We need a radio-controlled tracked mower for road verges, dams and orchard banks. The contractors we supply still send people onto those slopes with brushcutters, and the falls have to stop. The operator should stand on level ground while the machine does the bank. It has to cut 550 mm wide, at any height from 20 to 150 mm set from the transmitter, mow on slopes of 30 degrees and cross short stretches of 45. About 4 km/h on the level is enough. Crews are out all day with no mains nearby, but they always carry petrol for their other tools.

It has to pass a 1 m gate and sit in a 1.05 m bay on the trailer with the cutting gear at any height. Keep it under 600 mm tall for low branches, which will lean on it with up to 300 N, and under 165 kg ready to work. If the operator hits stop on the machine, or the radio signal is lost, the engine or whatever drives the cutter must be cut and the machine must hold still on a 45 degree bank without power. If it dies out there, the crew must be able to free it and drag it off. Expect dust, damp clippings and stones. It will be stored under cover.

We'll build 500 a year. We're a small sheet-metal works, so think cut, folded and welded steel. There will be no dedicated press tools or plastics moulds, and anything we can't make ourselves has to be an ordinary bought part or simple work for a local foundry or machine shop.

**Design reasoning**

**What the bank asks for**

I size the drives at the full 165 kg allowed, with a rolling resistance of 0.1 on turf. The sprocket's pitch radius is 11 × 60 / 2π = 105 mm, and two tracks share the load.

- Mowing up 30°: 165 × 9.81 × (0.5 + 0.087) × 0.105 / 2 = 50 N m a side, without a break.
- Travel up 45°: 165 × 9.81 × 0.778 × 0.105 / 2 = 66 N m a side, for short spells.
- Standing on 45°: 165 × 9.81 × 0.707 × 0.105 / 2 = 60 N m a side, with no power.

The cutter is allowed 13 N m at 3000 rpm, or 4.1 kW.

**Where the power comes from, and where the engine sits**

| Choice | Option | Result |
|---|---|---|
| Energy | Battery only | 4.1 kW for 6 h is 25 kWh, about 160 kg at 0.15 kWh/kg. That uses up the whole mass limit. |
| | **Petrol engine with generator** | Refuelled from the crew's cans. |
| Track drive | Hydraulic | 106 N m at 100 bar needs 67 cm³/rev, so 13.5 l/min for two motors at 101 rpm, plus tank and hoses. Radio and lift still need a battery. |
| | **Two 24 V gearmotors** | Steering is by wire, and a brake fits on each motor. |
| Engine place | On the chassis | The cutter moves 130 mm; over 224 mm belt centres that skews a belt by 30°. |
| | **On the deck** | The cutter sits on the crankshaft and the generator belt stays in line. The lift carries about 42 kg. |
| Deck lift | Hinged at the deck's rear edge | 307 mm behind the cutter, a 130 mm lift tilts it 25°. |
| | **Four cranks with equal lifting arms** | The deck stays level. |

The engine is a bought 224 cc vertical-shaft unit of 4.5 kW. A 1500 W generator runs 1.25 times as fast, through 100 and 80 mm pulleys and an XPA belt. At full electrical load, less than 3 kW is left for grass.

**Tracks that stay on across a slope**

Each bought rubber track is 125 mm wide, with 33 links of 60 mm. It runs in a triangle over two end wheels, a middle wheel and a raised sprocket. Horns 18 mm high guide it on the wheels; whether they keep it on in a turn across 45° is to be tested at the slackest tension. The gearmotor gives 53 N m rated and 106 peak. Its 5 N m brake holds 5 × 36 = 180 N m at the sprocket. At peak, the track pulls 106 / 0.105 = 1010 N. The track's two runs leave the sprocket about 105° apart, so even with that pull in both, the shaft carries 2 × 1010 × cos 52° = 1.2 kN, under the gearbox's 2500 N radial rating.

The wheels turn on pairs of sealed 6204 bearings. Their 12 mm web is thicker than the 8 mm rim, so that it feeds the rim as the iron freezes. The end axles slide 12 mm either way in slots to tension the track.

A folded beam carries each set of wheels. Two 5 mm ribs pass through the side plate and tie the beam to a 50 × 30 × 3 chassis rail.

**Lifting 42 kg level**

Two 1500 N actuators push the upright arms of a front shaft. Tie rods turn the rear cranks, which have separate stub pins because the engine stands where a rear shaft would run. The lifting arms are 125 mm long, so the deck never asks more than 42 × 9.81 × 0.125 = 52 N m, whatever the slope. The actuators' lever shrinks from 77 mm at the top to 41 mm at the bottom, which still leaves 2 × 1500 × 0.041 = 123 N m. The full 80 mm stroke takes 13 s and lowers the deck by 130 mm. The screws lock themselves.

**Blades that give way to stones**

Two blades swing on collars at 190 mm radius, so a stone folds a blade back before it shocks the crankshaft. Tip speed is 0.275 × 314 = 86 m/s. Each blade weighs 0.13 kg with its centre at 225 mm, and pulls 0.13 × 314² × 0.225 = 2.9 kN. Rubber flaps close the raised front lip of the deck.

**What the shop makes**

| Pieces | Material | Process |
|---|---|---|
| Rails, cross tube, guard | S235 tube | sawn or rolled, welded |
| Bulkhead, box, covers, deck, track beams | S235 sheet, 2–4 mm | laser, folded; mostly welded |
| Side plates, ribs, towing eyes, cranks, carrier bar | S355, 4–8 mm | laser |
| Wheels; sprockets | cast iron; ductile iron | sand-cast, turned |
| Axles, cutter hub | C45 | turned |
| Blades | C45, hardened | laser, stepped, ground |
| Pulleys | 6061-T6 | turned, broached |
| Flaps | natural rubber | water-jet cut |

At 500 a year, laser cutting needs no tool for each shape, so slots and tabs come free and locate many of the welded parts. Sand casting needs only a pattern. Engine, generator, gearmotors, actuators, tracks, bearings, motor driver, regulator, radio receiver and transmitter are bought. The relay board is made to our own layout.

**Wires to a deck that moves**

Two 12 V, 12.5 Ah batteries sit in the rear box with the driver, regulator and relays. Both track motors take 42 A at their rating, and brakes, sensors, controls and lifts add 10, within the regulator's 55 A. Leads leave through split entries that pass them with their plugs on, and those to the deck have a loop for its travel. The stop button opens every relay coil, which earths the ignition and lets the track brakes close. Loss of signal does the same, and so does a tilt switch at 55°, which is soldered to the relay board.

**Building and servicing it**

1. Weld and coat chassis, deck, lift shaft and guard.
2. Fit wheels, axles, gearmotors and sprockets, then lever on the tracks and tension them.
3. Fit lift shaft and rear cranks, hang the deck and connect tie rods and actuators.
4. Bolt on engine and generator, then fit belt, belt covers, hub, bar and blades.
5. Fit electrics, top cover, guard and rear cover.

The belt covers come off with the cutter hub in place. The rear cover opens on two hand knobs.

**Check against the brief**

The changes I ask for below are still missing from the model that follows. Those for tipping, grip, cutter run-down and the stop button must be in before it's released.

- 550 mm cut: met; the blades' corners sweep 2 × √(274² + 22²) = 550 mm.
- 20 to 150 mm cutting height: met on firm, even ground with bare lugs, down to 150 − 130 = 20 mm, and the lift's relays stop it anywhere between; missed at the lowest settings on soft turf. At the lowest setting the skirts are only 10 mm up, and the tracks' 14 mm lugs can sink further than that into soft turf. The deck has no skids and doesn't float. It needs skids, and hangers that let it ride up; how far is to be worked out. The track spikes asked for below raise the cut where the ground is too firm for them to sink in, so the lift must reach lower by their length.
- Mowing on 30°: torque not shown for straight runs, since 50 N m against 53 rated is too close on a guessed rolling resistance. That is to be measured; above 0.14, the gearmotors must be stronger. Turning on the bank takes more, so motor heat is to be tested, as are engine lubrication and the power left for tall grass. The engine's maker must rate it for 30° and 45°, or another engine is needed. Grip takes a coefficient of up to tan 30° + 0.1 = 0.68 uphill, to be tried on damp turf with the spikes.
- Crossing 45°: torque met as short-time duty, 66 N m against 106 peak. Grip is missed, as it is for holding there, and engine lubrication is to be tested. Room against tipping is missed too, since I estimate that it tips backwards at about 50°. Sideways it takes about 60°, as the tracks reach 440 mm out. The driver must be set to ramp each start over 2 s; at 0.56 m/s², 45° then acts like 47°. If the machine tips all the same, the tilt switch cuts the engine but can't stop the fall. Weight must move forward or the rear wheels back until a tilt test leaves room for starts, sudden stops and bumps.
- 4 km/h: met; 101 rpm × 0.66 m = 67 m/min.
- 1 m gate: met, 880 mm.
- 1.05 m bay: met. It is 916 mm long with the deck up and about 935 with it down, since the deck swings 43 mm forward.
- 600 mm height: met, 540 mm.
- 165 kg: met as drawn. The specification carries 136 kg, but my estimate from the pieces is about 147, to be weighed. The 18 kg left must cover the skids, spikes and solenoid.
- 300 N from branches: met. In mid-span, 300 × 601 / 4 over the crossbar's 537 mm³ gives 84 MPa, and S235 yields at 235. With the whole load on one rear leg, its foot sees 300 × 42 / (56 × 5² / 6) = 54 MPa.
- Stop and lost signal: met for cutting the engine and drives, missed for the cutter's run-down. The cutter has no clutch or brake, so it runs on for a time that is to be tested. The engine must have a flywheel brake that springs on when the stop circuit opens. On ordinary mower engines a hand-pulled cable holds that brake off, so a solenoid to pull it, with its current and its place, is to be worked out. The stop button is drawn as a plain 16 mm one; a red mushroom-head emergency stop must replace it.
- Holding on 45° without power: brake torque met, 180 N m against 60; grip is missed. It takes a coefficient of tan 45° = 1.0, more than rubber lugs can promise on damp turf, so the tracks need steel spikes. Their length and number are to be worked out and tried on a bank.
- Freeing a dead machine: the brakes have latching hand releases; the dragging effort is to be tested. Freed on a bank it would run away, so a rope must hold its uphill end first, round the middle of the front cross tube or tied to both towing eyes behind the rails. On one eye alone, 295 mm off the middle, the machine would swing round. On 45° the rope pulls 165 × 9.81 × 0.707 = 1140 N. That gives 1140 × 540 / 4 / 3003 = 51 MPa in the tube, or 1140 / (18 × 5) = 13 MPa in an eye, even if it takes the whole pull. A release left latched would leave its track without a brake at the next stop, so a switch in each release opens the brake's coil circuit. The driver notices, and the engine can't be started.
- All-day work: met by refuelling. The tank as drawn holds under 0.9 l, which at full load and 0.35 kg/kWh lasts less than half an hour. A flat battery must be charged before the engine will run, so each mower needs a 3 A charger that runs off the crew's vehicle and plugs into the box.
- 500 a year without press tools or moulds: met; the flaps are water-jet cut, since a steel-rule die for them would be a press tool.
- Only ordinary bought parts and simple outside work: missed for the relay board, which needs an electronics shop. Will you accept that?
- Dust, damp clippings and stones: to be tested. The box has a fan filter but no gasket, so rain and hoses must be kept off it. If dust or damp gets in, the rear cover needs one.

Two more points need a first machine. The deck has 6 mm to each side plate, and I expect about half of that to close across 45°. The deck's own vibration must also stay clear of the engine's 50 turns a second.

design.py (build123d, millimetres) builds the pieces and their assembly, and ends with product, the parts list, where each made piece names the folder of its shop programs. Its other words: bodies: what moves as one, the first standing still; joins: how the copies of a body hold; joints: a tree, each at 0 in the pose drawn; holds_by: the pair that keeps a setting, or hand, or load; loops: pins that close a linkage; couples: gears, screws, belts and cables; rolls: how it runs on the floor; cables: drawn only; order: each copy with the way it comes from, and how far; show: about six seconds of the product at work; comes_out: pulls right out; along: threaded on before the wire is fixed; slings: cloth or cord fast to two bodies; yearly: how many are made in a year; spec: the ratings, loads, sizes and flows of such a product; drives: what moves each axis; tools: tool points with their payload. Part 1 of 4:

FILE: design.py
"""Radio-controlled tracked slope mower, 550 mm cut. +y is forward; the deck is drawn at its top."""

import math

from build123d import *


SIDES = (-1, 1)  # left, right
X, Y, Z = Vector(1, 0, 0), Vector(0, 1, 0), Vector(0, 0, 1)
UP, DOWN = (Align.CENTER, Align.CENTER, Align.MIN), (Align.CENTER, Align.CENTER, Align.MAX)


def sin(degrees):
    return math.sin(math.radians(degrees))


def cos(degrees):
    return math.cos(math.radians(degrees))


def tan(degrees):
    return math.tan(math.radians(degrees))


def grid(width, height, centre=(0, 0)):
    return [(centre[0] + i * width / 2, centre[1] + j * height / 2) for i in SIDES for j in SIDES]


def pair(width, centre=(0, 0)):
    return [(centre[0] + i * width / 2, centre[1]) for i in SIDES]


# Stock and holes
COVER_T, BOX_T, PLATE_T, LUG_T, SIDE_T, ARM_T = 2, 3, 4, 5, 4, 8
CLEAR = {3: 3.4, 4: 4.5, 5: 5.5, 6: 6.6, 8: 9, 10: 11}
PITCH = {3: 0.5, 4: 0.7, 5: 0.8, 6: 1, 8: 1.25, 10: 1.5, 12: 1.75}
RIVET_NUT_HOLE, RIVET_NUT_HEAD, SUNK_HEAD_D = {6: 9, 8: 11}, 1.5, 14
BUSH_PRESS = 0.04  # sintered bushes are sold s7, for an H7 hole
CLINCH_HOLE, STUD_HOLE, FAN_STUD_HOLE = 8.7, 5, 4  # M6 clinch nut, M5 and M4 press studs
TUBE_R, RAIL_R, VENT_D = 3, 4, 5
TAB_W, TAB_PLAY = 20, 0.25  # locating tabs and their slots

# Chassis
FRAME_X, RAIL_W, RAIL_H, RAIL_WALL = 300, 30, 50, 3
RAIL_X, RAIL_IN, RAIL_Z = FRAME_X - RAIL_W / 2, FRAME_X - RAIL_W, 360
RAIL_TOP, RAIL_LOW = RAIL_Z + RAIL_H / 2, RAIL_Z - RAIL_H / 2
BULKHEAD_Y, RAIL_FRONT = -282, 464
CROSS_D, CROSS_WALL, CROSS_Y, CROSS_Z = 40, 3, 441, 361
SIDE_X, SIDE_TABS = FRAME_X - 2 - SIDE_T, (185, 290)  # inner face of the side plates; their tabs in the bulkhead
BEAM_LOW, BEAM_TOP, BEAM_GAP = 66, 130, 54
BEAM_WEB, BEAM_WINDOW = 76, (36, 112)  # the web ends this far from the end axles; window for the middle wheel
SIDE_OUTLINE = [(BULKHEAD_Y, RAIL_LOW), (BULKHEAD_Y, 150), (-215, BEAM_LOW), (240, BEAM_LOW), (300, RAIL_LOW)]
OUTRIGGER_YS, OUTRIGGER_STEP, OUTRIGGER_XS = (-190, 170), 208, (258, 306)  # ribs that pass through the side plates above the deck
TOW_X, TOW_EYE, TOW_HOLE_D, TOW_HOLE_OFF = FRAME_X - 2 - LUG_T, (45, 40), 22, 25  # inner face; the hole's middle is so far from the bulkhead

# Tracks: 125 x 60 x 33 links
WIDTH, TRACK_W, LINKS, LINK_PITCH = 880, 125, 33, 60
TRACK_X = (WIDTH - TRACK_W) / 2
CARCASS, CORDS, LUG_H, HORN_H = 20, 14, 14, 18  # the cords are the pitch line, so far from the inner face
CORE_W, WING_T = 64, 12  # the thick middle holds the steel links
LUG_FOOT = [(15, -3), (52, -28), (62, -28), (62, -8), (38, 6), (35, 26), (15, 26)]  # across, along
LUG_TOP = [(19, 0), (51, -22), (57, -22), (57, -11), (33, 3), (31, 21), (19, 21)]
SIPES, SEAM, LINK_W = range(29, 54, 6), 13, 23
POCKET_W, POCKET_MOUTH, POCKET_FLOOR, POCKET_DEPTH = 18, 31, 20, 17.5  # for a sprocket tooth, between two steel links
WHEEL_D, WHEEL_W, WHEEL_HUB_D, WHEEL_HUB_W, WHEEL_RIM, WHEEL_WEB = 120, 30, 62, 40, 8, 12  # the web feeds the rim as the casting freezes
WHEEL_Z, WHEEL_YS = WHEEL_D / 2 + CARCASS + LUG_H, (-312, 28, 367)
BEARING_BORE, BEARING_D, BEARING_W = 20, 47, 14  # 6204-2RS
WHEEL_BORE, WHEEL_RELIEF = 28, (41, 1.5)  # the bore centres the inner spacer; only the outer rings meet the shoulders
BEARING_SEAT, AXLE_D = BEARING_D - 0.02, BEARING_BORE - 0.02  # N7 for the ring that turns, g6 for the one that stands
AXLE_TAP, AXLE_TRAVEL, AXLE_SLOT, SPACER_D = 24, 12, 20.3, 26
SPACER_L, INNER_SPACER_L = (BEAM_GAP - WHEEL_HUB_W) / 2 - 0.2, WHEEL_HUB_W - 2 * BEARING_W
CHEEK = BEAM_GAP / 2 + PLATE_T
AXLE_L = 2 * CHEEK - 1  # its bolts draw the cheeks onto spacers and inner rings
HEAVY_WASHER, EYE_W, TENSION_REACH = 4, 12, 50  # DIN 6340 M10; DIN 444 M10; axle to lug
EYE_SPACER_D, EYE_SPACER_L, LUG_TAB = 30, 10, 14
EYE_OFF = EYE_SPACER_L + EYE_W / 2  # a ring spanner passes between the tension nuts and the cheek
SPROCKET_Y, SPROCKET_Z, TEETH = -92, 294, 11
SPROCKET_R = TEETH * LINK_PITCH / math.tau - CORDS  # the track lies on this
TOOTH_H, TOOTH_ROOT, TOOTH_TIP, SPROCKET_T = 17, 24, 15, 12
SPROCKET_HUB_D, SPROCKET_HUB_W, SPROCKET_HOLES = 50, 40, (5, 56, 42)
CAST_DRAFT = 2
SHAFT_D, KEY_W, KEY_H, KEY_SEAT, KEY_WAY = 25, 8, 7, 4, 3.3  # DIN 6885 on gearbox and crankshaft
END_WASHER_D, SPRING_WASHER = 36, 2.2
TRACK_WHEELS = [(WHEEL_YS[2], WHEEL_Z, WHEEL_D / 2), (SPROCKET_Y, SPROCKET_Z, SPROCKET_R), (WHEEL_YS[0], WHEEL_Z, WHEEL_D / 2)]

# Gearmotors
MOTOR_X, MOTOR_FLANGE, MOTOR_FLANGE_T, MOTOR_BOLTS = RAIL_IN - ARM_T, 110, 12.5, 90
GEARBOX_D, GEARBOX_L, MOTOR_D, MOTOR_L, BRAKE_D, BRAKE_L = 80, 88, 110, 66, 87, 36
SPROCKET_SEAT = TRACK_X - SPROCKET_HUB_W / 2 - MOTOR_X  # flange to the shaft's shoulder
RESISTOR_AT, RESISTOR, RESISTOR_HOLES = (68, 240), (150, 60, 20), 166  # the brake resistor is cooled by the right side plate

# Deck lift: two parallelograms of square bell cranks
PIVOT_YS = (105, 396)
LIFT_ARM, PUSH_ARM, TIE_ARM, CRANK_LEAN = 125, 79, 50, 15  # the actuators' whole stroke lowers the deck by 130
CRANK_X, CRANK_HUB_R, CRANK_END_R = 242, 20, 13
SHAFT_TUBE_D, SHAFT_TUBE_WALL = 25, 2.5
SLEEVE_D, SLEEVE_BORE, SLEEVE_L, BUSH_FLANGE = 24, 18, 43, 3  # for two bushes 12 x 18 x 12; it stands clear of its welds
PIVOT_D, PIVOT_L = 12, 50  # ISO 7379
BOSS_L, SPIGOT_D, SPIGOT_L = RAIL_X - PIVOT_L / 2 - CRANK_X - ARM_T, 19.9, 16
PIN_D, EYE_ROOM, PIN_NUT, PIN_WASHER = 10, 20, 8.4, 2  # an actuator's eye swings on an M10 screw, between its head and a nut
PIN_L = EYE_ROOM + PIN_NUT + PIN_WASHER
HANGER_X, HANGER_R, HANGER_BASE, HANGER_BORE = CRANK_X - 1 - BUSH_FLANGE - LUG_T, 14, 80, 16
ROD_END_W, ROD_END_L, TIE_WASHER, TIE_SCREWED, TIE_THREAD = 12, 36, 1.6, 14, 22
TIE_X = CRANK_X + ARM_T + TIE_WASHER + ROD_END_W / 2
TIE_L = PIVOT_YS[1] - PIVOT_YS[0] - 2 * (ROD_END_L - TIE_SCREWED)
ACTUATOR_X, ACTUATOR_Y, ACTUATOR_Z = CRANK_X + ARM_T + PIN_L - EYE_ROOM / 2, 45, 447
LUG_X = ACTUATOR_X + PIN_L - EYE_ROOM / 2
ACTUATOR_OFF, ACTUATOR_R, ACTUATOR_GEARS, ACTUATOR_TUBE, ACTUATOR_MOTOR = 38, 19, (16, 44), 140, 122
ACTUATOR_ROD_D, ACTUATOR_EYE_W, ACTUATOR_STROKE = 20, 19.6, 80


def on_crank(pivot_y, radius, angle, x=0):
    """A pin of a bell crank, at an angle forward of upright."""
    return Vector(x, pivot_y + radius * sin(angle), RAIL_Z + radius * cos(angle))


ACTUATOR_TAIL = Vector(0, ACTUATOR_Y, ACTUATOR_Z)
ACTUATOR_LINE = on_crank(PIVOT_YS[1], PUSH_ARM, CRANK_LEAN) - ACTUATOR_TAIL
HANGER_PINS = [on_crank(y, LIFT_ARM, CRANK_LEAN - 90) for y in PIVOT_YS]

# Deck and cutter
CUT_D, CUT_Z, ENGINE_Y = 550, 150, 47
DECK_X, DECK_REAR, DECK_FRONT, DECK_Z, SKIRT, LIP = 288, -260, 428, 200, 60, 30
DECK_NOSE, DECK_SHOULDER = 268, 130  # half width at the front; where the taper begins
BRACE_W, BRACE_GUSSET, BRACE_ENDS = 16, 50, (-70, -30)  # ties the rear skirt to both side skirts
HANGER_H = HANGER_PINS[0].Z - DECK_Z
HANGER_TAB = HANGER_BASE / 2 - HANGER_R  # from the pin to the tab's middle
FLAPS, FLAP_W, FLAP_H, FLAP_GAP, FLAP_BOLTS, FLAP_BOLT_Z, STRIP_H = 4, 127, 52, 3, 76, DECK_Z - 19, 20
FLAP_XS = [(k - (FLAPS - 1) / 2) * (FLAP_W + FLAP_GAP) for k in range(FLAPS)]
FLAP_BOLT_XS = [x + s * FLAP_BOLTS / 2 for x in FLAP_XS for s in SIDES]
MOUNT_X, MOUNT_REAR, MOUNT_FRONT, MOUNT_H, MOUNT_TABS = 125, -250, 175, 32, (-180, 120)
ENGINE_Z = DECK_Z + MOUNT_H
ENGINE_PCD, ENGINE_SPIGOT, CRANK_L, CRANK_COLLAR = 203, 112, 62, 6
ENGINE_BOLTS = [(ENGINE_PCD / 2 * cos(a), ENGINE_PCD / 2 * sin(a)) for a in (90, 210, 330)]
CENTRE_BOLT_D, CENTRE_BOLT_PITCH = 25.4 * 3 / 8, 25.4 / 24  # 3/8-24 UNF
BELT_W, BELT_H, BELT_PITCH_H, BELT_ANGLE, BELT_CENTRES = 12.7, 10, 2.8, 34, 224.4  # XPA 732, in SPA grooves to ISO 4183
BELT_COVER_W, BELT_COVER_YS, HUB_SLOT = 300, (-240, 4, 169), 48  # rear edge, seam behind the hub's flange, front edge
BELT_COVER_BOLTS = [p for y in (-200, -36, 87) for p in pair(BELT_COVER_W - 20, (0, y))]
CLIP_X, CLIP_Y, CLIP_H, CLIP_REACH, CLIP_LEGS = 114, -150, 5.8, 12, 1.6  # P-clips for the starter and earth cables
CLIP_STUDS = pair(2 * (CLIP_X - CLIP_REACH), (0, CLIP_Y))
ENGINE_PULLEY_D, GENERATOR_PULLEY_D, PULLEY_W, GROOVE_DEPTH = 100, 80, 18, 13.8
GROOVE_FLOOR = BELT_W - 2 * GROOVE_DEPTH * tan(BELT_ANGLE / 2)
BELT_Z, GENERATOR_Y = ENGINE_Z - CRANK_COLLAR - PULLEY_W / 2, ENGINE_Y - BELT_CENTRES
GENERATOR_D, GENERATOR_H, GENERATOR_EARS, GENERATOR_EAR_T = 112, 105, 72, 8
GENERATOR_SWING = (-18, 0, 24)  # takes the belt up by 22 and slackens it by 29
ROTOR_D, ROTOR_Z, PULLEY_WASHER = 56, (24, 80), 4
GENERATOR_SHAFT, GENERATOR_KEY, GENERATOR_KEY_WAY, PULLEY_HUB, PULLEY_RECESS = 17, 5, 2.3, (36, 5), (30, 8)
BAR_Z, BAR_REACH, BAR_END_R, BAR_PCD = 166, 190, 24, 60
HUB_PILOT, HUB_FLANGE, HUB_FLANGE_T, HUB_D = 38, 80, 12, 44
HUB_L = BELT_Z - PULLEY_W / 2 - BAR_Z
BLADE_T, BLADE_W, BLADE_HOLE, BLADE_STEP, BLADE_BEND, BLADE_BEVEL = 4, 44, 17, (26, 52), 8, 30
BLADE_L, BLADE_FLOAT, BLADE_LAND = CUT_D / 2 - BAR_REACH - 1, 0.5, 0.5
BLADE_DROP, BLADE_EDGE_FROM = BAR_Z - BLADE_FLOAT - BLADE_T - CUT_Z, BLADE_STEP[1] + 4
COLLAR_D, COLLAR_BORE, COLLAR_L = 16.7, 12.2, 4.7

# Engine, from its mounting face
BLOCK_R, BLOCK_H, BORE_Z, COWL_R, COWL_TOP, COWL_FRONT = 88, 120, 66, 117, 180, 238
RECOIL_FOOT_R, RECOIL_TOP_R, RECOIL_TOP, RECOIL_FOOT_H = 95, 77, 240, 5
RECOIL_STUDS = [(102 * cos(a), 102 * sin(a)) for a in (85, 205, 325)]
TANK_W, TANK_REAR, TANK_TOP, FILLER = 276, -143, 180, (-104, -109)
FILTER_LOW, FILTER_TOP, STARTER = 113, 188, (-116, 22)

# Control box and covers
BOX_X, FLOOR_Z, FLOOR_REAR, BOX_TOP, SHELF = 278, 138, -427, 380, (262, 34)
BOX_Y, FLOOR_TOP = BULKHEAD_Y - BOX_T, FLOOR_Z + BOX_T
FACETS = [Vector(0, -436, 143), Vector(0, -450, 287), Vector(0, -356, 366), Vector(0, BOX_Y - 1, BOX_TOP)]  # hinge edge, two creases, front edge
LOW_FACET, PANEL, LID = (Plane(a, x_dir=X, z_dir=X.cross(b - a)) for a, b in zip(FACETS, FACETS[1:]))
HINGE_XS, HINGE_W, HINGE_LEAF, HINGE_T, KNUCKLE_D, HINGE_HOLES = (-245, 0, 245), 40, 21, 1.5, 6, (26, 14)
KNOB_X, KNOB_ROW, KNOB_STUD = 221, 57, 16
KNOBS = [LID.location * Pos(s * KNOB_X, KNOB_ROW) for s in SIDES]
PANEL_ROW, SWITCH_X, DISPLAY_X, STOP_X, START_X = 79, 76, 135, 190, 230
SWITCH_D, SWITCH_H, DISPLAY_CUT, STOP_D, START_D, BUTTON_TRAVEL = 36, 13, (56, 29), 16, 19, 2.5
PLATE_AT, PLATE_SIZE, PLATE_RIVETS, RATING_T, RIVET_HOLE = (140, 76), (116, 84), (104, 72), 0.8, 3.4
TOP_Z, TOP_SLOPE, TOP_L, TOP_CORNER, TOP_FLANGE = 391, 4.5, 268, 35, (255, 335)
TOP = Plane((0, BULKHEAD_Y, TOP_Z), x_dir=X, z_dir=(0, -sin(TOP_SLOPE), cos(TOP_SLOPE)))
TOP_OPENING, TOP_OPENING_AT = 170, (160, 135)  # half width; where its corners and its middle end
TOP_SCREW, TOP_REAR_SCREW, POST_D = (287, 257), (192, 346), 16
POST_TOP = TOP.from_local_coords((0, TOP_SCREW[1], -COVER_T))
POST_L = (POST_TOP.Z - RAIL_TOP) / cos(TOP_SLOPE)

# Electrics in the box. Places on the bulkhead are (x, z), on the floor (x, y), on a side wall (y, z)
BATTERY, BATTERY_Y, BATTERY_POSTS, POST_H = (151, 98, 95), -345, (56, -33), 9
PAN, PAN_H = [size + 1 + 2 * COVER_T for size in BATTERY[:2]], 14
BATTERY_X, BATTERY_Z = PAN[0] / 2 + 0.5, FLOOR_TOP + COVER_T
STRAP_X, STRAP_W, STRAP_FOOT, PAD_T, PAD_GAP = PAN[0] + 1, 30, 26, 5, 3.5  # the foam pad is squeezed by 30%
STRAP_BOLT = STRAP_X + 17
DRIVER_AT, DRIVER, DRIVER_HOLES = (-90, 300), (140, 90, 40), (156, 56)
DRIVER_PLUGS = {"left motor": (-56, -32), "minus": (-28, -32), "plus": (0, -32), "right motor": (28, -32), "resistor": (56, -32), "left sensors": (-42, 32), "right sensors": (14, 32), "signals": (56, 32)}
REGULATOR_AT, REGULATOR, REGULATOR_HOLES = (-218, 192), (66, 70, 30), 84
REGULATOR_PLUGS = {"plus": (-24, 12), "minus": (-9, 12), "generator": (16, 26)}  # place and width
FUSE_AT, FUSE_HOLES, RECEIVER_AT, AERIAL_Y = (208, 185), 44, (165, 312), 200
BLADE_FUSE_ATS, BLADE_FUSE, BLADE_FUSE_UP = ((-260, 240), (158, 245), (182, 245)), (16, 30, 22), 23  # for the charging socket, the lifts and the controls
CONTACTOR_ATS, CONTACTOR_HOLES = ((-222, -392), (212, -392)), 56  # starter solenoid, main contactor
BOARD_AT, BOARD, BOARD_HOLES, BOARD_T, STANDOFF_L = (69, 303), (136, 96), [(x, y) for x in (-63, 0, 63) for y in (-43, 43)], 1.6, 8
PLUGS = {"starter": (-51, -40), "ignition": (-35, -40), "contactor": (-17, -40), "left lift": (14, -41), "right lift": (28, -41), "supply": (47, -41),
         "driver": (-49, 42), "panel": (-22, 40), "receiver": (22, 42), "fan": (48, 42)}
ENTRY_AT, ENTRY, ENTRY_CUT, ENTRY_HOLES, GROMMET = (225, 273), (58, 120, 17), (36, 86), (32, 103), 21  # split cable entries on the cut-out of a 16-pole industrial plug
LEAD_D = {"phase 1": 7, "phase 2": 7, "phase 3": 7, "starter": 7, "earth": 7, "ignition": 5, "motor": 13, "sensors": 6.5, "resistor": 8, "lift": 5, "aerial": 2}
ENTRY_LEADS = {  # inner and outer column, each from its lowest grommet up
    -1: (("phase 1", "phase 2", "phase 3", "sensors"), ("starter", None, "motor", "lift")),
    1: (("earth", "ignition", "motor", "sensors"), ("resistor", None, "lift", "aerial"))}
ENTRY_STUDS = [p for s in SIDES for p in grid(*ENTRY_HOLES, (s * ENTRY_AT[0], ENTRY_AT[1]))]
FAN_AT, FAN, FAN_T, FAN_HOLES, SOCKET_AT, SOCKET_D = (-352, 212), 60, 25, 50, (-325, 290), 16
FILTER_T, GAS_VENT = 2, (-322, 350)  # the fan blows in through a mesh; battery gas leaves high in both walls
STAY_AT, STAY_ROW, STAY_W, STAY_T, COVER_OPEN = (-256, 350), 45, 12, 1.5, 100  # webbing that holds the open cover
UNIT_STUDS = grid(*DRIVER_HOLES, DRIVER_AT) + pair(REGULATOR_HOLES, REGULATOR_AT) + [(FUSE_AT[0], FUSE_AT[1] + s * FUSE_HOLES / 2) for s in SIDES] + list(BLADE_FUSE_ATS)
FLOOR_STUDS = [p for c in CONTACTOR_ATS for p in pair(CONTACTOR_HOLES, c)]
BOARD_TAPS = [(BOARD_AT[0] + x, BOARD_AT[1] + y) for x, y in BOARD_HOLES]

# Guard
GUARD, GUARD_WALL, GUARD_R, GUARD_APEX, GUARD_ENDS = 30, 1.5, 2450, (165, 540), (-433, 447)
GUARD_IN = FRAME_X + LUG_T
CROSSBAR_X = GUARD_IN - RIVET_NUT_HEAD - BOX_T
GUARD_X, GUARD_MITRE, REAR_LEG_LEAN = GUARD_IN + GUARD / 2, 42, 8
FRONT_LEG_Z, REAR_FOOT_Z, REAR_FOOT_Y, REAR_FOOT_W, REAR_FOOT_BOLTS = 362, 298, -386, 56, (26, 14)
FRONT_FOOT_Y, FRONT_FOOT_W, FRONT_FOOT_BOLTS, FRONT_FOOT_Z = 435, 42, 20, 348
CROSSBAR_D, CROSSBAR_WALL, CROSSBAR_YS, END_PLATE, END_PLATE_BOLTS = 20, 2.5, (-241, 238), (62, 26), 44


def on_guard(y, depth=0):
    """A plane on the guard's arch, so deep under its top: x runs forward along it, z to the right."""
    lean = math.degrees(math.asin((y - GUARD_APEX[0]) / (GUARD_R - depth)))
    return Plane((0, y, GUARD_APEX[1] - GUARD_R + (GUARD_R - depth) * cos(lean)), x_dir=(0, cos(lean), -sin(lean)), z_dir=X)


GUARD_CORNERS = [on_guard(y).origin for y in GUARD_ENDS]
REAR_FOOT_HOLES = pair(REAR_FOOT_BOLTS[0], (REAR_FOOT_Y, REAR_FOOT_Z + REAR_FOOT_BOLTS[1]))
REAR_LEG_L, FRONT_LEG_L = (GUARD_CORNERS[0].Z - REAR_FOOT_Z) / cos(REAR_LEG_LEAN), GUARD_CORNERS[1].Z - FRONT_LEG_Z
CROSSBAR_NUTS = [on_guard(y, GUARD / 2).from_local_coords((s * END_PLATE_BOLTS / 2, 0, 0)) for y in CROSSBAR_YS for s in SIDES]
MITRE_WAYS = (REAR_LEG_LEAN - GUARD_MITRE, 180 + GUARD_MITRE)  # from each outer corner inward, in degrees from +y


# Sketches that several pieces use

def bent(points, thickness, radius):
    """The section of a bent sheet: one skin runs through the points, the metal lies to its left."""
    points = [Vector(*p) for p in points]
    ways = [(b - a).normalized() for a, b in zip(points, points[1:])]
    lefts = [Z.cross(w) for w in ways]
    edges, ends = [], []
    for shift in (0, thickness):
        here = start = points[0] + lefts[0] * shift
        for p, a, b, m, n in zip(points[1:], ways, ways[1:], lefts, lefts[1:]):
            turn = math.copysign(1, a.cross(b).Z)
            r = radius + (thickness - shift if turn > 0 else shift)
            centre = p + (m + n) * ((shift + turn * r) / (1 + m.dot(n)))
            arc = [centre - v * turn * r for v in (m, (m + n).normalized(), n)]
            edges += [Edge.make_line(here, arc[0]), Edge.make_three_point_arc(*arc)]
            here = arc[2]
        ends.append((start, points[-1] + lefts[-1] * shift))
        edges.append(Edge.make_line(here, ends[-1][1]))
    return Face(Wire(edges + [Edge.make_line(a, b) for a, b in zip(*ends)]))


def pan(corners, depths, thickness):
    """A sheet that lies under z = 0, with a flange folded down from each edge; the corners run anticlockwise."""
    knee = 2 * thickness
    corners = [Vector(*p) for p in corners]
    ways = [(b - a).normalized() for a, b in zip(corners, corners[1:] + corners[:1])]
    floor = [p + Z.cross(a + b) * (knee / (1 + a.dot(b))) for p, a, b in zip(corners, ways[-1:] + ways, ways)]
    with BuildPart() as sheet:
        with BuildSketch():
            Polygon(*floor, align=None)
        extrude(amount=-thickness)
        for start, end, way, depth in zip(floor, floor[1:] + floor[:1], ways, depths):
            with BuildSketch(Plane(end - way, x_dir=way.cross(Z), z_dir=-way)):
                add(bent([(knee, -depth), (knee, 0), (-0.5, 0)], thickness, thickness))
            extrude(amount=(end - start).length - 2)
    return sheet.part


def tangents(wheels):
    """The outward direction, in degrees, of each straight run round wheels (x, y, r) that are listed anticlockwise."""
    return [math.degrees(math.atan2(b[1] - a[1], b[0] - a[0]) - math.acos((a[2] - b[2]) / math.dist(a[:2], b[:2]))) for a, b in zip(wheels, wheels[1:] + wheels[:1])]


def loop(wheels, grow=0):
    """The edges of a band drawn tight round the wheels, beginning with the arc on the first."""
    out, edges = tangents(wheels), []
    on = lambda w, a: (w[0] + (w[2] + grow) * cos(a), w[1] + (w[2] + grow) * sin(a))
    for k, w in enumerate(wheels):
        a, b = out[k - 1], out[k - 1] + (out[k] - out[k - 1]) % 360
        edges += [Edge.make_three_point_arc(on(w, a), on(w, (a + b) / 2), on(w, b)), Edge.make_line(on(w, b), on(wheels[(k + 1) % len(wheels)], b))]
    return edges


def hull(wheels, grow=0):
    return Face(Wire(loop(wheels, grow)))


def box_section(width, height, wall, radius=TUBE_R):
    with BuildSketch() as section:
        RectangleRounded(width, height, radius)
        RectangleRounded(width - 2 * wall, height - 2 * wall, radius - wall, mode=Mode.SUBTRACT)
    return section.sketch


def flat(plane, along, out=0):
    """(y, z) of a point on one of the sloping planes."""
    p = plane.from_local_coords((0, along, out))
    return p.Y, p.Z


def keyway(bore, width, depth):
    with BuildSketch() as section:
        Rectangle(bore / 2 + depth, width, align=(Align.MIN, Align.CENTER))
    return section.sketch


SPROCKET_PHASE = sum(a % 360 for a in tangents(TRACK_WHEELS)[:2]) / 2  # the middle of the track's wrap


# Chassis

def rail(side):
    with BuildPart() as tube:
        extrude(Plane.XZ.offset(-RAIL_FRONT) * box_section(RAIL_W, RAIL_H, RAIL_WALL, RAIL_R), amount=RAIL_FRONT - BULKHEAD_Y)
        with Locations(*[Plane.YZ.location * Pos(y, 0) for y in PIVOT_YS]):
            Cylinder(SLEEVE_D / 2 + 0.1, 2 * RAIL_W, mode=Mode.SUBTRACT)
        with Locations(*[Plane.YZ.location * Pos(*p, RAIL_W / 2) for p in pair(FRONT_FOOT_BOLTS, (FRONT_FOOT_Y, FRONT_FOOT_Z - RAIL_Z))]):
            CounterSinkHole(RIVET_NUT_HOLE[8] / 2, SUNK_HEAD_D / 2, 2 * RAIL_WALL, 90)
        if side < 0:
            mirror(about=Plane.YZ, mode=Mode.REPLACE)
    return tube.part


def make_left_rail():
    return rail(-1)


def make_right_rail():
    return rail(1)


def make_rail_cap():
    with BuildPart() as cap:
        with BuildSketch():
            RectangleRounded(RAIL_W - RAIL_WALL, RAIL_H - RAIL_WALL, RAIL_R - RAIL_WALL / 2)
        extrude(amount=COVER_T)
    return cap.part


def make_cross_tube():
    with BuildPart() as tube:
        with BuildSketch(Plane.YZ):
            Circle(CROSS_D / 2)
            Circle(CROSS_D / 2 - CROSS_WALL, mode=Mode.SUBTRACT)
        extrude(amount=RAIL_IN, both=True)
        Cylinder(VENT_D / 2, CROSS_D, align=DOWN, mode=Mode.SUBTRACT)
    return tube.part


def make_pivot_sleeve():
    with BuildPart() as sleeve:
        Cylinder(SLEEVE_D / 2, SLEEVE_L)
        Hole(SLEEVE_BORE / 2)
        chamfer(sleeve.edges().filter_by(GeomType.CIRCLE), 0.5)
    return sleeve.part


def make_side_plate():
    with BuildPart() as plate:
        with BuildSketch() as outline:
            Polygon(*SIDE_OUTLINE, align=None)
            fillet(outline.vertices().group_by(Axis.Y)[0], 25)
            with Locations(*[(BULKHEAD_Y, z) for z in SIDE_TABS]):
                Rectangle(BOX_T, TAB_W, align=(Align.MAX, Align.CENTER))
            with Locations((SPROCKET_Y, SPROCKET_Z + RAIL_H / 2)):
                SlotCenterToCenter(RAIL_H, GEARBOX_D + 2, rotation=90, mode=Mode.SUBTRACT)
            with Locations(*[(y, OUTRIGGER_STEP) for y in OUTRIGGER_YS]):
                Rectangle(LUG_T + TAB_PLAY, RAIL_Z - OUTRIGGER_STEP, align=(Align.CENTER, Align.MIN), mode=Mode.SUBTRACT)
            with Locations((WHEEL_YS[1], WHEEL_Z)):  # a socket reaches the middle axle through this
                Circle(16, mode=Mode.SUBTRACT)
            with Locations(*pair(RESISTOR_HOLES, RESISTOR_AT)):
                Circle(CLEAR[6] / 2, mode=Mode.SUBTRACT)
        extrude(amount=SIDE_T)
    return plate.part


def make_motor_plate():
    with BuildPart() as plate:
        with BuildSketch():
            low, high = MOTOR_FLANGE / 2 + 3, RAIL_TOP - SPROCKET_Z - RAIL_R
            with Locations((0, (high - low) / 2)):
                RectangleRounded(2 * low, high + low, 10)
            Circle(GEARBOX_D / 2 + 0.2, mode=Mode.SUBTRACT)
            with GridLocations(MOTOR_BOLTS, MOTOR_BOLTS, 2, 2):
                Circle(3, mode=Mode.SUBTRACT)  # M6
        extrude(amount=ARM_T)
    return plate.part


def make_outrigger():
    """A rib from the rail's inner face down to the track beam, which its tab locates. It is drawn as seen from behind."""
    inner, outer = OUTRIGGER_XS
    top, plate, cheek = RAIL_TOP - RAIL_R, SIDE_X + SIDE_T, TRACK_X - CHEEK
    with BuildPart() as rib:
        with BuildSketch():
            Polygon((inner, top), (inner, OUTRIGGER_STEP + 52), (inner + 22, OUTRIGGER_STEP), (plate, OUTRIGGER_STEP), (plate, BEAM_LOW), (cheek, BEAM_LOW), (cheek, BEAM_TOP + 30),
                    (outer, OUTRIGGER_STEP + 32), (outer, RAIL_LOW), (RAIL_IN, RAIL_LOW), (RAIL_IN, top), align=None)
            with Locations((cheek, WHEEL_Z)):
                Rectangle(PLATE_T, TAB_W, align=(Align.MIN, Align.CENTER))
        extrude(amount=LUG_T / 2, both=True)
    return rib.part


def make_track_beam():
    rear, middle, front = WHEEL_YS
    knee = BEAM_TOP - 2 * PLATE_T - 2
    with BuildPart() as beam:
        with BuildSketch(Plane.XZ.offset(BEAM_WEB - front)):
            add(bent([(CHEEK, BEAM_LOW), (CHEEK, BEAM_TOP), (-CHEEK, BEAM_TOP), (-CHEEK, BEAM_LOW)], PLATE_T, PLATE_T))
        extrude(amount=front - rear - 2 * BEAM_WEB)
        with BuildSketch(Plane.YZ.offset(-CHEEK), Plane.YZ.offset(CHEEK - PLATE_T)):  # the cheeks fork round the end wheels
            with Locations(((rear + front) / 2, (BEAM_LOW + knee) / 2)):
                SlotCenterToCenter(front - rear + 2 * AXLE_TRAVEL, knee - BEAM_LOW)
        extrude(amount=PLATE_T)
        with BuildSketch(Plane.YZ):
            with Locations((rear, WHEEL_Z), (front, WHEEL_Z)):
                SlotCenterToCenter(2 * AXLE_TRAVEL, AXLE_SLOT)
            with Locations((middle, WHEEL_Z)):
                Circle(AXLE_SLOT / 2)
            with Locations((rear + TENSION_REACH, WHEEL_Z), (front - TENSION_REACH, WHEEL_Z)):
                Rectangle(LUG_T + TAB_PLAY, LUG_TAB + TAB_PLAY)
            with Locations(*[(y, WHEEL_Z) for y in OUTRIGGER_YS]):  # in both cheeks, so that one beam suits both sides
                Rectangle(LUG_T + TAB_PLAY, TAB_W + TAB_PLAY)
        extrude(amount=CHEEK, both=True, mode=Mode.SUBTRACT)
        with BuildSketch(Plane.XY.offset(BEAM_TOP)):
            with Locations((0, middle)):
                RectangleRounded(*BEAM_WINDOW, 5)
        extrude(amount=-PLATE_T, mode=Mode.SUBTRACT)
    return beam.part


def make_tension_lug():
    with BuildPart() as lug:
        with BuildSketch() as outline:
            Rectangle(EYE_OFF + 13, 28, align=(Align.MIN, Align.CENTER))
            fillet(outline.vertices().group_by(Axis.X)[-1], 8)
            Rectangle(PLATE_T, LUG_TAB, align=(Align.MAX, Align.CENTER))
            with Locations((EYE_OFF, 0)):
                Circle(CLEAR[10] / 2, mode=Mode.SUBTRACT)
        extrude(amount=LUG_T)
    return lug.part


def make_actuator_lug():
    height = ACTUATOR_Z - RAIL_TOP
    with BuildPart() as lug:
        with BuildSketch():
            add(hull([(0, 0, CRANK_END_R + 1), (-8, -height - 5, 14), (26, -height - 5, 14)]))
            with Locations((0, -height)):
                Rectangle(200, 50, align=(Align.CENTER, Align.MAX), mode=Mode.SUBTRACT)
            Circle(PIN_D / 2 + 0.25, mode=Mode.SUBTRACT)
        extrude(amount=ARM_T)
    return lug.part


def make_towing_eye():
    """Stands on the bulkhead behind a rail. In front, the rope goes round the cross tube."""
    with BuildPart() as eye:
        with BuildSketch() as outline:
            Rectangle(*TOW_EYE, align=(Align.MAX, Align.CENTER))
            fillet(outline.vertices().group_by(Axis.X)[0], 15)
            with Locations((-TOW_HOLE_OFF, 0)):
                Circle(TOW_HOLE_D / 2, mode=Mode.SUBTRACT)
        extrude(amount=LUG_T)
    return eye.part


def make_cover_post():
    with BuildPart() as post:
        Cylinder(POST_D / 2, POST_L + 5, align=DOWN)
        split(bisect_by=Plane((0, 0, -POST_L), z_dir=(0, sin(TOP_SLOPE), cos(TOP_SLOPE))))
        Hole(3)  # M6
    return post.part


# Control box and covers

def make_bulkhead():
    shelf = LID.offset(-COVER_T)
    shelf_top = shelf.origin.Z + (BULKHEAD_Y - shelf.origin.Y) * shelf.y_dir.Z / shelf.y_dir.Y
    knee = BOX_TOP - 5 * BOX_T
    with BuildPart() as wall:
        with BuildSketch(Plane.XZ.offset(-BULKHEAD_Y)) as outline:
            with Locations((0, (FLOOR_Z + RAIL_TOP) / 2)):
                RectangleRounded(2 * FRAME_X, RAIL_TOP - FLOOR_Z, RAIL_R)
            with Locations((0, knee)):
                Rectangle(2 * (SHELF[0] + BOX_T + 1), RAIL_H, align=(Align.CENTER, Align.MIN), mode=Mode.SUBTRACT)
            with Locations(*[(s * FRAME_X, z) for s in SIDES for z in SIDE_TABS]):
                Rectangle(2 * (FRAME_X - SIDE_X) + TAB_PLAY, TAB_W + TAB_PLAY, mode=Mode.SUBTRACT)
            with Locations(*pair(2 * ENTRY_AT[0], (0, ENTRY_AT[1]))):
                RectangleRounded(*ENTRY_CUT, 2, mode=Mode.SUBTRACT)
            with Locations(*pair(2 * TOP_REAR_SCREW[0], (0, TOP_REAR_SCREW[1]))):
                Circle(CLEAR[6] / 2, mode=Mode.SUBTRACT)
            with Locations(*UNIT_STUDS, *ENTRY_STUDS, STAY_AT):
                Circle(STUD_HOLE / 2, mode=Mode.SUBTRACT)
            with Locations(*BOARD_TAPS):
                Circle(1.5, mode=Mode.SUBTRACT)  # M3
        extrude(amount=BOX_T)
        with BuildSketch(Plane.YZ):  # the shelf that the cover is screwed down on
            add(bent([(BULKHEAD_Y, knee), (BULKHEAD_Y, shelf_top), flat(shelf, SHELF[1])], BOX_T, BOX_T))
        extrude(amount=SHELF[0], both=True)
        with Locations(*KNOBS):
            Hole(CLINCH_HOLE / 2, COVER_T + BOX_T + 1)
    return wall.part


def hinge_holes(row):
    """(x, y) on the lower facet: row 1 in the cover, row -1 in the tray's tabs."""
    return [p for x in HINGE_XS for p in pair(HINGE_HOLES[0], (x, row * HINGE_HOLES[1] - 1))]


def make_box_tray():
    inside = -COVER_T - 0.5
    lower, upper = (FACETS[1] - FACETS[0]).length, (FACETS[2] - FACETS[1]).length
    wall = [(BOX_Y, FLOOR_Z), (BOX_Y, BOX_TOP + inside), flat(LID, 3, inside), flat(PANEL, upper - 4, inside), flat(PANEL, 4, inside),
            flat(LOW_FACET, lower - 4, inside), flat(LOW_FACET, 4, inside), (FLOOR_REAR, FLOOR_Z + 7), (FLOOR_REAR, FLOOR_Z)]
    with BuildPart() as tray:
        with BuildSketch(Plane.XZ.offset(-BOX_Y)):
            add(bent([(-BOX_X, BOX_TOP), (-BOX_X, FLOOR_Z), (BOX_X, FLOOR_Z), (BOX_X, BOX_TOP)], BOX_T, BOX_T))
        extrude(amount=BOX_Y - FACETS[1].Y)
        with BuildSketch(Plane.YZ):
            Polygon(*wall, align=None)
        extrude(amount=BOX_X + 1, both=True, mode=Mode.INTERSECT)
        with BuildSketch(Plane.XY.offset(FLOOR_Z)):  # between the hinges the floor runs on under the cover's edge
            for left, right in zip(HINGE_XS, HINGE_XS[1:]):
                with Locations(((left + right) / 2, FLOOR_REAR)):
                    Rectangle(right - left - HINGE_W - BOX_T, FLOOR_REAR - FACETS[0].Y, align=(Align.CENTER, Align.MAX))
        extrude(amount=BOX_T)
        with BuildSketch(*[Plane.YZ.offset(x) for x in HINGE_XS]):  # hinge tabs, flush with the cover
            add(bent([(FLOOR_REAR, FLOOR_TOP), flat(LOW_FACET, (FLOOR_TOP - FACETS[0].Z) / LOW_FACET.y_dir.Z), flat(LOW_FACET, -HINGE_LEAF - 2)], BOX_T, BOX_T))
        extrude(amount=HINGE_W / 2, both=True)
        with Locations(*[LOW_FACET.location * Pos(*p) for p in hinge_holes(-1)]):
            Hole(STUD_HOLE / 2, BOX_T + 1)
        with BuildSketch(Plane.XY.offset(FLOOR_Z)):
            with Locations(*FLOOR_STUDS):
                Circle(STUD_HOLE / 2)
            with Locations(*pair(2 * STRAP_BOLT, (0, BATTERY_Y))):
                Circle(CLEAR[6] / 2)
        extrude(amount=BOX_T, mode=Mode.SUBTRACT)
        with BuildSketch(Plane.YZ):  # guard bolts; air slots
            with Locations(*REAR_FOOT_HOLES):
                Circle(CLEAR[8] / 2)
            with Locations(GAS_VENT):
                SlotOverall(30, 4)
            for k, length in zip(range(-2, 3), (30, 48, 54, 48, 30)):
                with Locations((FAN_AT[0], FAN_AT[1] + 10 * k)):
                    SlotOverall(length, 6)
        extrude(amount=BOX_X, both=True, mode=Mode.SUBTRACT)
        with BuildSketch(Plane.YZ):
            with Locations(*grid(FAN_HOLES, FAN_HOLES, FAN_AT)):
                Circle(FAN_STUD_HOLE / 2)
        extrude(amount=BOX_X, mode=Mode.SUBTRACT)
        with BuildSketch(Plane.YZ):
            with Locations(SOCKET_AT):
                Circle(SOCKET_D / 2 + 0.1)
        extrude(amount=-BOX_X, mode=Mode.SUBTRACT)
    return tray.part


def make_rear_cover():
    with BuildPart() as cover:
        with BuildSketch(Plane.YZ):
            add(bent([(p.Y, p.Z) for p in FACETS[::-1]], COVER_T, COVER_T))
        extrude(amount=BOX_X, both=True)
        fillet([e for e in cover.edges() if abs(e.length - COVER_T) < 0.01 and min((e.center() - X * e.center().X - p).length for p in FACETS[::3]) < COVER_T], 3)
        with BuildSketch(PANEL):
            for x, d in ((SWITCH_X, SWITCH_D), (STOP_X, STOP_D), (START_X, START_D)):
                with Locations((x, PANEL_ROW)):
                    Circle(d / 2 + 0.1)
            with Locations((DISPLAY_X, PANEL_ROW)):
                Rectangle(DISPLAY_CUT[0] + 0.3, DISPLAY_CUT[1] + 0.3)
        extrude(amount=-COVER_T, mode=Mode.SUBTRACT)
        with BuildSketch(LOW_FACET):
            with Locations(*hinge_holes(1)):
                Circle(STUD_HOLE / 2)
            with Locations(*grid(*PLATE_RIVETS, PLATE_AT)):
                Circle(RIVET_HOLE / 2)
        extrude(amount=-COVER_T, mode=Mode.SUBTRACT)
        with Locations(*KNOBS):
            Hole(4, COVER_T + 1)
    return cover.part


def make_rating_plate():
    with BuildPart() as plate:
        with BuildSketch():
            RectangleRounded(*PLATE_SIZE, 3)
            with GridLocations(*PLATE_RIVETS, 2, 2):
                Circle(RIVET_HOLE / 2, mode=Mode.SUBTRACT)
        extrude(amount=RATING_T)
    return plate.part


def make_top_cover():
    start = 6  # of the flat top, past the bend
    with BuildPart() as cover:
        with BuildSketch(TOP) as outline:
            with Locations((0, start)):
                Rectangle(2 * FRAME_X, TOP_L - start, align=(Align.CENTER, Align.MIN))
            fillet(outline.vertices().group_by(Axis.Y)[0], TOP_CORNER)
            with BuildLine():  # opening for the fuel tank
                corners, middle = TOP_OPENING_AT
                ThreePointArc((-TOP_OPENING, corners), (0, middle), (TOP_OPENING, corners))
                Polyline((TOP_OPENING, corners), (TOP_OPENING, TOP_L + 1), (-TOP_OPENING, TOP_L + 1), (-TOP_OPENING, corners))
            make_face(mode=Mode.SUBTRACT)
            fillet(outline.vertices().filter_by(lambda v: abs(v.Y - corners) < 0.1), 10)
            fillet(outline.vertices().group_by(Axis.Y)[-1], 2)
            with Locations(*pair(2 * TOP_SCREW[0], (0, TOP_SCREW[1]))):
                Circle(CLEAR[6] / 2, mode=Mode.SUBTRACT)
        extrude(amount=-COVER_T)
        with BuildSketch(Plane.YZ):  # rear flange
            add(bent([flat(TOP, start), flat(TOP, 0), (BULKHEAD_Y, TOP_FLANGE[1])], COVER_T, COVER_T))
        extrude(amount=TOP_FLANGE[0], both=True)
        with BuildSketch(Plane.XZ.offset(-BULKHEAD_Y)):
            with Locations(*pair(2 * TOP_REAR_SCREW[0], (0, TOP_REAR_SCREW[1]))):
                Circle(CLINCH_HOLE / 2)
            with Locations((0, TOP_FLANGE[1])):  # clears the studs of the board's standoffs
                RectangleRounded(2 * (TOP_REAR_SCREW[0] - 30), 40, 5)
        extrude(amount=-COVER_T, mode=Mode.SUBTRACT)
    return cover.part


def make_battery_tray():
    x, y = PAN[0] / 2, PAN[1] / 2
    return pan([(-x, -y), (x, -y), (x, y), (-x, y)], 4 * [PAN_H], COVER_T)


def make_battery_strap():
    top, toe = COVER_T + BATTERY[2] + PAD_GAP, STRAP_X + STRAP_FOOT
    with BuildPart() as strap:
        with BuildSketch(Plane.XZ):
            add(bent([(-toe, 0), (-STRAP_X, 0), (-STRAP_X, top), (STRAP_X, top), (STRAP_X, 0), (toe, 0)], COVER_T, COVER_T))
        extrude(amount=STRAP_W / 2, both=True)
        with Locations(*pair(2 * STRAP_BOLT)):
            Hole(CLEAR[6] / 2)
    return strap.part


# Guard

def guard_rail(side):
    """The arch lies in XY, with the product's y along X and its z along Y."""
    centre = Vector(GUARD_APEX[0], GUARD_APEX[1] - GUARD_R)
    with BuildPart() as arch:
        out = Vector(cos(80), sin(80))
        section = Plane(centre + out * (GUARD_R - GUARD / 2), x_dir=out, z_dir=Z.cross(out)) * box_section(GUARD, GUARD, GUARD_WALL)
        revolve(section, Axis(centre, Z), 28)
        for corner, way, turn in zip(GUARD_CORNERS, MITRE_WAYS, (90, -90)):
            split(bisect_by=Plane((corner.Y, corner.Z, 0), z_dir=(cos(way + turn), sin(way + turn), 0)))
        with Locations(*[(p.Y, p.Z, -GUARD / 2) for p in CROSSBAR_NUTS]):
            Cylinder(RIVET_NUT_HOLE[6] / 2, 4 * GUARD_WALL, mode=Mode.SUBTRACT)
        if side < 0:
            mirror(about=Plane.XY, mode=Mode.REPLACE)
    return arch.part


def make_left_guard_rail():
    return guard_rail(-1)


def make_right_guard_rail():
    return guard_rail(1)


def guard_leg(length, foot_mitre):
    """The origin is the outer edge of the mitre; +x points toward the middle of the guard."""
    with BuildPart() as leg:
        extrude(Pos(GUARD / 2, 0) * box_section(GUARD, GUARD, GUARD_WALL), amount=-length - GUARD)
        split(bisect_by=Plane((0, 0, 0), z_dir=(-sin(GUARD_MITRE), 0, -cos(GUARD_MITRE))))
        split(bisect_by=Plane((0, 0, -length), z_dir=(sin(foot_mitre), 0, cos(foot_mitre))))
    return leg.part


def make_rear_leg():
    return guard_leg(REAR_LEG_L, REAR_LEG_LEAN)


def make_front_leg():
    return guard_leg(FRONT_LEG_L, 0)


def make_rear_foot():
    """The origin lies on the box's wall, level with the leg's end."""
    top, rear = REAR_FOOT_BOLTS[1] + 11, -REAR_FOOT_W / 2
    with BuildPart() as foot:
        with BuildSketch(Plane.XZ):
            add(bent([(0, top), (0, -LUG_T), (GUARD_IN + GUARD + 3 - BOX_X, -LUG_T)], LUG_T, LUG_T))
        extrude(amount=REAR_FOOT_W / 2, both=True)
        with BuildSketch(Plane.YZ):
            with Locations(*[(y - REAR_FOOT_Y, z - REAR_FOOT_Z) for y, z in REAR_FOOT_HOLES]):
                Circle(CLEAR[8] / 2)
            with Locations((rear, top), (-rear, top)):  # the corners stay under the cover's slope
                Rectangle(14, 14, rotation=45)
        extrude(amount=LUG_T, mode=Mode.SUBTRACT)
    return foot.part


def make_front_foot():
    half, leg = FRONT_FOOT_W / 2, GUARD_ENDS[1] - GUARD / 2 - FRONT_FOOT_Y
    with BuildPart() as foot:
        with BuildSketch() as outline:
            Polygon((-half, -12), (half, -12), (half, 12), (leg + GUARD / 2 - 4, 62), (leg + 4 - GUARD / 2, 62), (-half, 12), align=None)
            fillet(outline.vertices(), 4)
            with Locations(*pair(FRONT_FOOT_BOLTS)):
                Circle(CLEAR[8] / 2, mode=Mode.SUBTRACT)
        extrude(amount=LUG_T)
    return foot.part


def make_crossbar():
    with BuildPart() as bar:
        Cylinder(CROSSBAR_D / 2, 2 * CROSSBAR_X)
        Hole(CROSSBAR_D / 2 - CROSSBAR_WALL)
    return bar.part


def make_end_plate():
    with BuildPart() as plate:
        with BuildSketch():
            RectangleRounded(*END_PLATE, 8)
            Circle(VENT_D / 2, mode=Mode.SUBTRACT)
            with Locations(*pair(END_PLATE_BOLTS)):
                Circle(CLEAR[6] / 2, mode=Mode.SUBTRACT)
        extrude(amount=BOX_T)
    return plate.part


# Running gear

def wheel_blank(stock=0):
    """The casting's half section, with its stock for turning."""
    rim, hub, web = WHEEL_D / 2 - WHEEL_RIM, WHEEL_HUB_D / 2, WHEEL_WEB / 2
    w, h, slope = WHEEL_W / 2 + stock, WHEEL_HUB_W / 2 + stock, tan(5)
    crown = [(WHEEL_D / 2 + stock + w * tan(CAST_DRAFT), 0)] if stock else []
    half = [(WHEEL_D / 2 + stock, w), (rim + (w - web) * slope, w), (rim, web), (hub, web), (hub - (h - web) * slope, h), (0, h)]
    with BuildSketch(Plane.XZ) as section:
        Polygon(*[(r, -z) for r, z in half[::-1]], *crown, *half, align=None)
        fillet(section.vertices().filter_by(lambda v: abs(abs(v.Y) - web) < 0.01), 4)
    return section.sketch


def make_wheel():
    with BuildPart() as wheel:
        revolve(wheel_blank(), Axis.Z)
        Hole(WHEEL_BORE / 2)
        with Locations((0, 0, INNER_SPACER_L / 2), (0, 0, -INNER_SPACER_L / 2)):
            Cylinder(WHEEL_RELIEF[0] / 2, 2 * WHEEL_RELIEF[1], mode=Mode.SUBTRACT)
        with Locations((0, 0, WHEEL_HUB_W / 2 - BEARING_W / 2), (0, 0, BEARING_W / 2 - WHEEL_HUB_W / 2)):
            Cylinder(BEARING_SEAT / 2, BEARING_W, mode=Mode.SUBTRACT)
        rings = wheel.edges().filter_by(GeomType.CIRCLE)
        chamfer(rings.filter_by(lambda e: abs(e.radius - WHEEL_D / 2) < 0.01), 2)
        rings = wheel.edges().filter_by(GeomType.CIRCLE)
        chamfer(rings.filter_by(lambda e: abs(e.radius - BEARING_SEAT / 2) < 0.01 and abs(e.center().Z) > WHEEL_W / 2), 0.5)
    return wheel.part


def make_axle():
    with BuildPart() as axle:
        Cylinder(AXLE_D / 2, AXLE_L)
        chamfer(axle.edges().filter_by(GeomType.CIRCLE), 1)
        Hole(4.25)
        with Locations(*axle.faces().filter_by(GeomType.PLANE)):
            Hole(5, AXLE_TAP)  # M10
    return axle.part

def ring(outside, bore, length):
    with BuildPart() as piece:
        Cylinder(outside / 2, length, align=UP)
        Hole(bore / 2)
        chamfer(piece.edges().filter_by(GeomType.CIRCLE).filter_by(lambda e: e.radius > outside / 2 - 0.01), 0.3)
    return piece.part


def make_axle_spacer():
    return ring(SPACER_D, BEARING_BORE + 0.2, SPACER_L)


def make_bearing_spacer():
    return ring(SPACER_D, BEARING_BORE + 0.2, INNER_SPACER_L)


def make_eye_spacer():
    return ring(EYE_SPACER_D, 10.5, EYE_SPACER_L)


def sprocket_blank(stock=0):
    """The casting, drafted from its middle; the hub has stock for facing."""
    count, pitch_r, hole_d = SPROCKET_HOLES
    with BuildPart() as casting:
        with BuildSketch():
            Circle(SPROCKET_R)
            with PolarLocations(0, TEETH):
                root, tip = SPROCKET_R - 3, SPROCKET_R + TOOTH_H - 0.3
                Polygon((root, -TOOTH_ROOT / 2), (tip, -TOOTH_TIP / 2), (tip, TOOTH_TIP / 2), (root, TOOTH_ROOT / 2), align=None)
            with PolarLocations(pitch_r, count, 180):
                Circle(hole_d / 2, mode=Mode.SUBTRACT)
        extrude(amount=SPROCKET_T / 2, taper=CAST_DRAFT)
        height = SPROCKET_HUB_W / 2 + stock
        with BuildSketch(Plane.XZ) as hub:
            foot = SPROCKET_HUB_D / 2
            Polygon((0, 0), (foot + 6, 0), (foot + 6, SPROCKET_T / 2), (foot, SPROCKET_T / 2), (foot - (height - SPROCKET_T / 2) * tan(CAST_DRAFT), height), (0, height), align=None)
            fillet(hub.vertices().filter_by(lambda v: abs(v.X - foot) < 0.01), 4)
        revolve(axis=Axis.Z)
        mirror(about=Plane.XY)
    return casting.part


def make_sprocket():
    with BuildPart() as sprocket:
        add(sprocket_blank())
        Hole(SHAFT_D / 2)
        chamfer(sprocket.edges().filter_by(GeomType.CIRCLE).filter_by(lambda e: abs(e.radius - SHAFT_D / 2) < 0.01), 0.5)
        extrude(keyway(SHAFT_D, KEY_W, KEY_WAY), amount=50, both=True, mode=Mode.SUBTRACT)
    return sprocket.part


def make_end_washer():
    with BuildPart() as washer:
        Cylinder(END_WASHER_D / 2, ARM_T, align=UP)
        Hole(10.5 / 2)
    return washer.part


# Deck lift

def bell_crank(upright_arm):
    """The lifting arm points to -x, the upright arm to +y."""
    with BuildPart() as crank:
        with BuildSketch() as outline:
            add(hull([(0, 0, CRANK_HUB_R), (-LIFT_ARM, 0, CRANK_END_R)]))
            add(hull([(0, 0, CRANK_HUB_R), (0, upright_arm, CRANK_END_R - 1)]))
            fillet(outline.vertices().sort_by_distance((-CRANK_HUB_R, CRANK_HUB_R, 0))[0], 12)
            Circle(SPIGOT_D / 2 + 0.15, mode=Mode.SUBTRACT)
            with Locations((-LIFT_ARM, 0), (0, TIE_ARM)):
                Circle(4, mode=Mode.SUBTRACT)  # M8
        extrude(amount=ARM_T)
    return crank.part


def make_front_crank():
    with BuildPart() as crank:
        add(bell_crank(PUSH_ARM))
        with Locations((0, PUSH_ARM)):
            Hole(PIN_D / 2 + 0.25)
    return crank.part


def make_rear_crank():
    return bell_crank(TIE_ARM)


def make_crank_boss():
    with BuildPart() as boss:
        Cylinder(SHAFT_TUBE_D / 2, BOSS_L, align=UP)
        Cylinder(SPIGOT_D / 2, SPIGOT_L, align=DOWN)
        rings = boss.edges().filter_by(GeomType.CIRCLE).sort_by(Axis.Z)
        chamfer([rings[0], rings[-1]], 0.5)
        Hole(4.25)
        with Locations((0, 0, BOSS_L)):
            Hole(5, AXLE_TAP)  # M10
    return boss.part


def make_lift_shaft():
    with BuildPart() as tube:
        Cylinder(SHAFT_TUBE_D / 2, 2 * CRANK_X)
        Hole(SHAFT_TUBE_D / 2 - SHAFT_TUBE_WALL)
    return tube.part


def make_tie_rod():
    with BuildPart() as rod:
        Cylinder(4, TIE_L)  # M8 at both ends
        chamfer(rod.edges().filter_by(GeomType.CIRCLE), 0.8)
    return rod.part


def make_hanger():
    with BuildPart() as hanger:
        with BuildSketch():
            add(hull([(0, 0, HANGER_R), (0, -HANGER_H - 5, HANGER_R), (HANGER_BASE - 2 * HANGER_R, -HANGER_H - 5, HANGER_R)]))
            with Locations((0, -HANGER_H)):
                Rectangle(4 * HANGER_BASE, 50, align=(Align.CENTER, Align.MAX), mode=Mode.SUBTRACT)
            with Locations((HANGER_TAB, -HANGER_H)):
                Rectangle(TAB_W, BOX_T, align=(Align.CENTER, Align.MAX))
            Circle(HANGER_BORE / 2, mode=Mode.SUBTRACT)
        extrude(amount=LUG_T / 2, both=True)
    return hanger.part


# Deck and cutter

def generator_swing(reach):
    """Tight, drawn and slack places of a point of the generator, as that swings about its left bolt."""
    return [(reach * cos(a) - GENERATOR_EARS, GENERATOR_Y + reach * sin(a)) for a in GENERATOR_SWING]


def make_deck():
    """The origin lies on the deck's top."""
    right = [(DECK_X, DECK_REAR), (DECK_X, DECK_SHOULDER), (DECK_NOSE, DECK_FRONT)]
    with BuildPart() as deck:
        add(pan(right + [(-x, y) for x, y in right[::-1]], (SKIRT, SKIRT, LIP, SKIRT, SKIRT, SKIRT), BOX_T))
        with BuildSketch():
            add(hull([(0, ENGINE_Y, ENGINE_PULLEY_D / 2 + 12), (0, GENERATOR_Y, GENERATOR_PULLEY_D / 2 + 6)]))  # the belt is changed through this
            with Locations(*[(x, ENGINE_Y + y) for x, y in ENGINE_BOLTS], (-GENERATOR_EARS, GENERATOR_Y)):  # socket holes
                Circle(13)
            add(hull([(0, GENERATOR_Y, GENERATOR_PULLEY_D / 2), *[(*p, 13) for p in generator_swing(2 * GENERATOR_EARS)]]))
            with Locations(*BELT_COVER_BOLTS):
                Circle(CLEAR[6] / 2)
            with Locations(*[(s * (HANGER_X + LUG_T / 2), p.Y + way * HANGER_TAB) for s in SIDES for p, way in zip(HANGER_PINS, (1, -1))]):
                Rectangle(LUG_T + TAB_PLAY, TAB_W + TAB_PLAY)
            with Locations(*[(s * (MOUNT_X - PLATE_T / 2), y) for s in SIDES for y in MOUNT_TABS]):
                Rectangle(PLATE_T + 2 * TAB_PLAY, TAB_W + TAB_PLAY)
        extrude(amount=-BOX_T, mode=Mode.SUBTRACT)
        with BuildSketch(Plane.XZ.offset(-DECK_FRONT)):
            with Locations(*[(x, FLAP_BOLT_Z - DECK_Z) for x in FLAP_BOLT_XS]):
                Circle(CLEAR[6] / 2)
        extrude(amount=BOX_T, mode=Mode.SUBTRACT)
    return deck.part


def make_skirt_brace():
    x, rear = DECK_X - BOX_T, DECK_REAR + BOX_T
    inside = (x - BRACE_W, rear + BRACE_W)
    right = [(x, rear), (x, BRACE_ENDS[1]), (x - 4, BRACE_ENDS[1]), (inside[0], BRACE_ENDS[0]), (inside[0], inside[1] + BRACE_GUSSET), (inside[0] - BRACE_GUSSET, inside[1])]
    with BuildPart() as brace:
        with BuildSketch() as outline:
            Polygon(*right, *[(-x, y) for x, y in right[::-1]], align=None)
            fillet(outline.vertices().group_by(Axis.Y)[0], 4)
        extrude(amount=LUG_T)
    return brace.part


def make_engine_mount():
    """A pan that is welded on all round, and makes a closed box with the deck. The origin lies on the deck's top."""
    with BuildPart() as mount:
        with Locations((0, 0, MOUNT_H)):
            add(pan([(-MOUNT_X, MOUNT_REAR), (MOUNT_X, MOUNT_REAR), (MOUNT_X, MOUNT_FRONT), (-MOUNT_X, MOUNT_FRONT)], 4 * [MOUNT_H], PLATE_T))
        with Locations(*[(s * (MOUNT_X - PLATE_T / 2), y) for s in SIDES for y in MOUNT_TABS]):
            Box(PLATE_T, TAB_W, BOX_T, align=DOWN)
        with BuildSketch(Plane.XY.offset(MOUNT_H)):
            with Locations((0, ENGINE_Y)):  # the engine's flange: spigot and three bolts on 203
                Circle(ENGINE_SPIGOT / 2 + 0.2)
            with Locations(*[(x, ENGINE_Y + y) for x, y in ENGINE_BOLTS], (-GENERATOR_EARS, GENERATOR_Y)):
                Circle(CLEAR[8] / 2)
            SlotArc(Edge.make_three_point_arc(*generator_swing(GENERATOR_EARS)), PULLEY_HUB[0] + 4)
            SlotArc(Edge.make_three_point_arc(*generator_swing(2 * GENERATOR_EARS)), CLEAR[8])
            with Locations(*CLIP_STUDS):
                Circle(STUD_HOLE / 2)
        extrude(amount=-PLATE_T, mode=Mode.SUBTRACT)
    return mount.part


def under_cover(rear, front, rounded):
    """Under the deck, two covers keep the clippings out of the belt. rounded: the rear (0) or the front (-1) corners."""
    with BuildSketch() as outline:
        with Locations((0, rear)):
            Rectangle(BELT_COVER_W, front - rear, align=(Align.CENTER, Align.MIN))
        fillet(outline.vertices().group_by(Axis.Y)[rounded], 20)
        with Locations(*[p for p in BELT_COVER_BOLTS if rear < p[1] < front]):
            Circle(CLEAR[6] / 2, mode=Mode.SUBTRACT)
    return outline.sketch


def make_belt_cover():
    """It tips off the cutter's hub, and bares the belt and the generator's nuts."""
    rear, seam, front = BELT_COVER_YS
    with BuildPart() as cover:
        with BuildSketch():
            add(under_cover(rear, seam, 0))
            with Locations((0, seam)):
                Rectangle(HUB_SLOT - 1, ENGINE_Y - HUB_SLOT / 2 - seam, align=(Align.CENTER, Align.MIN))
        extrude(amount=COVER_T)
    return cover.part
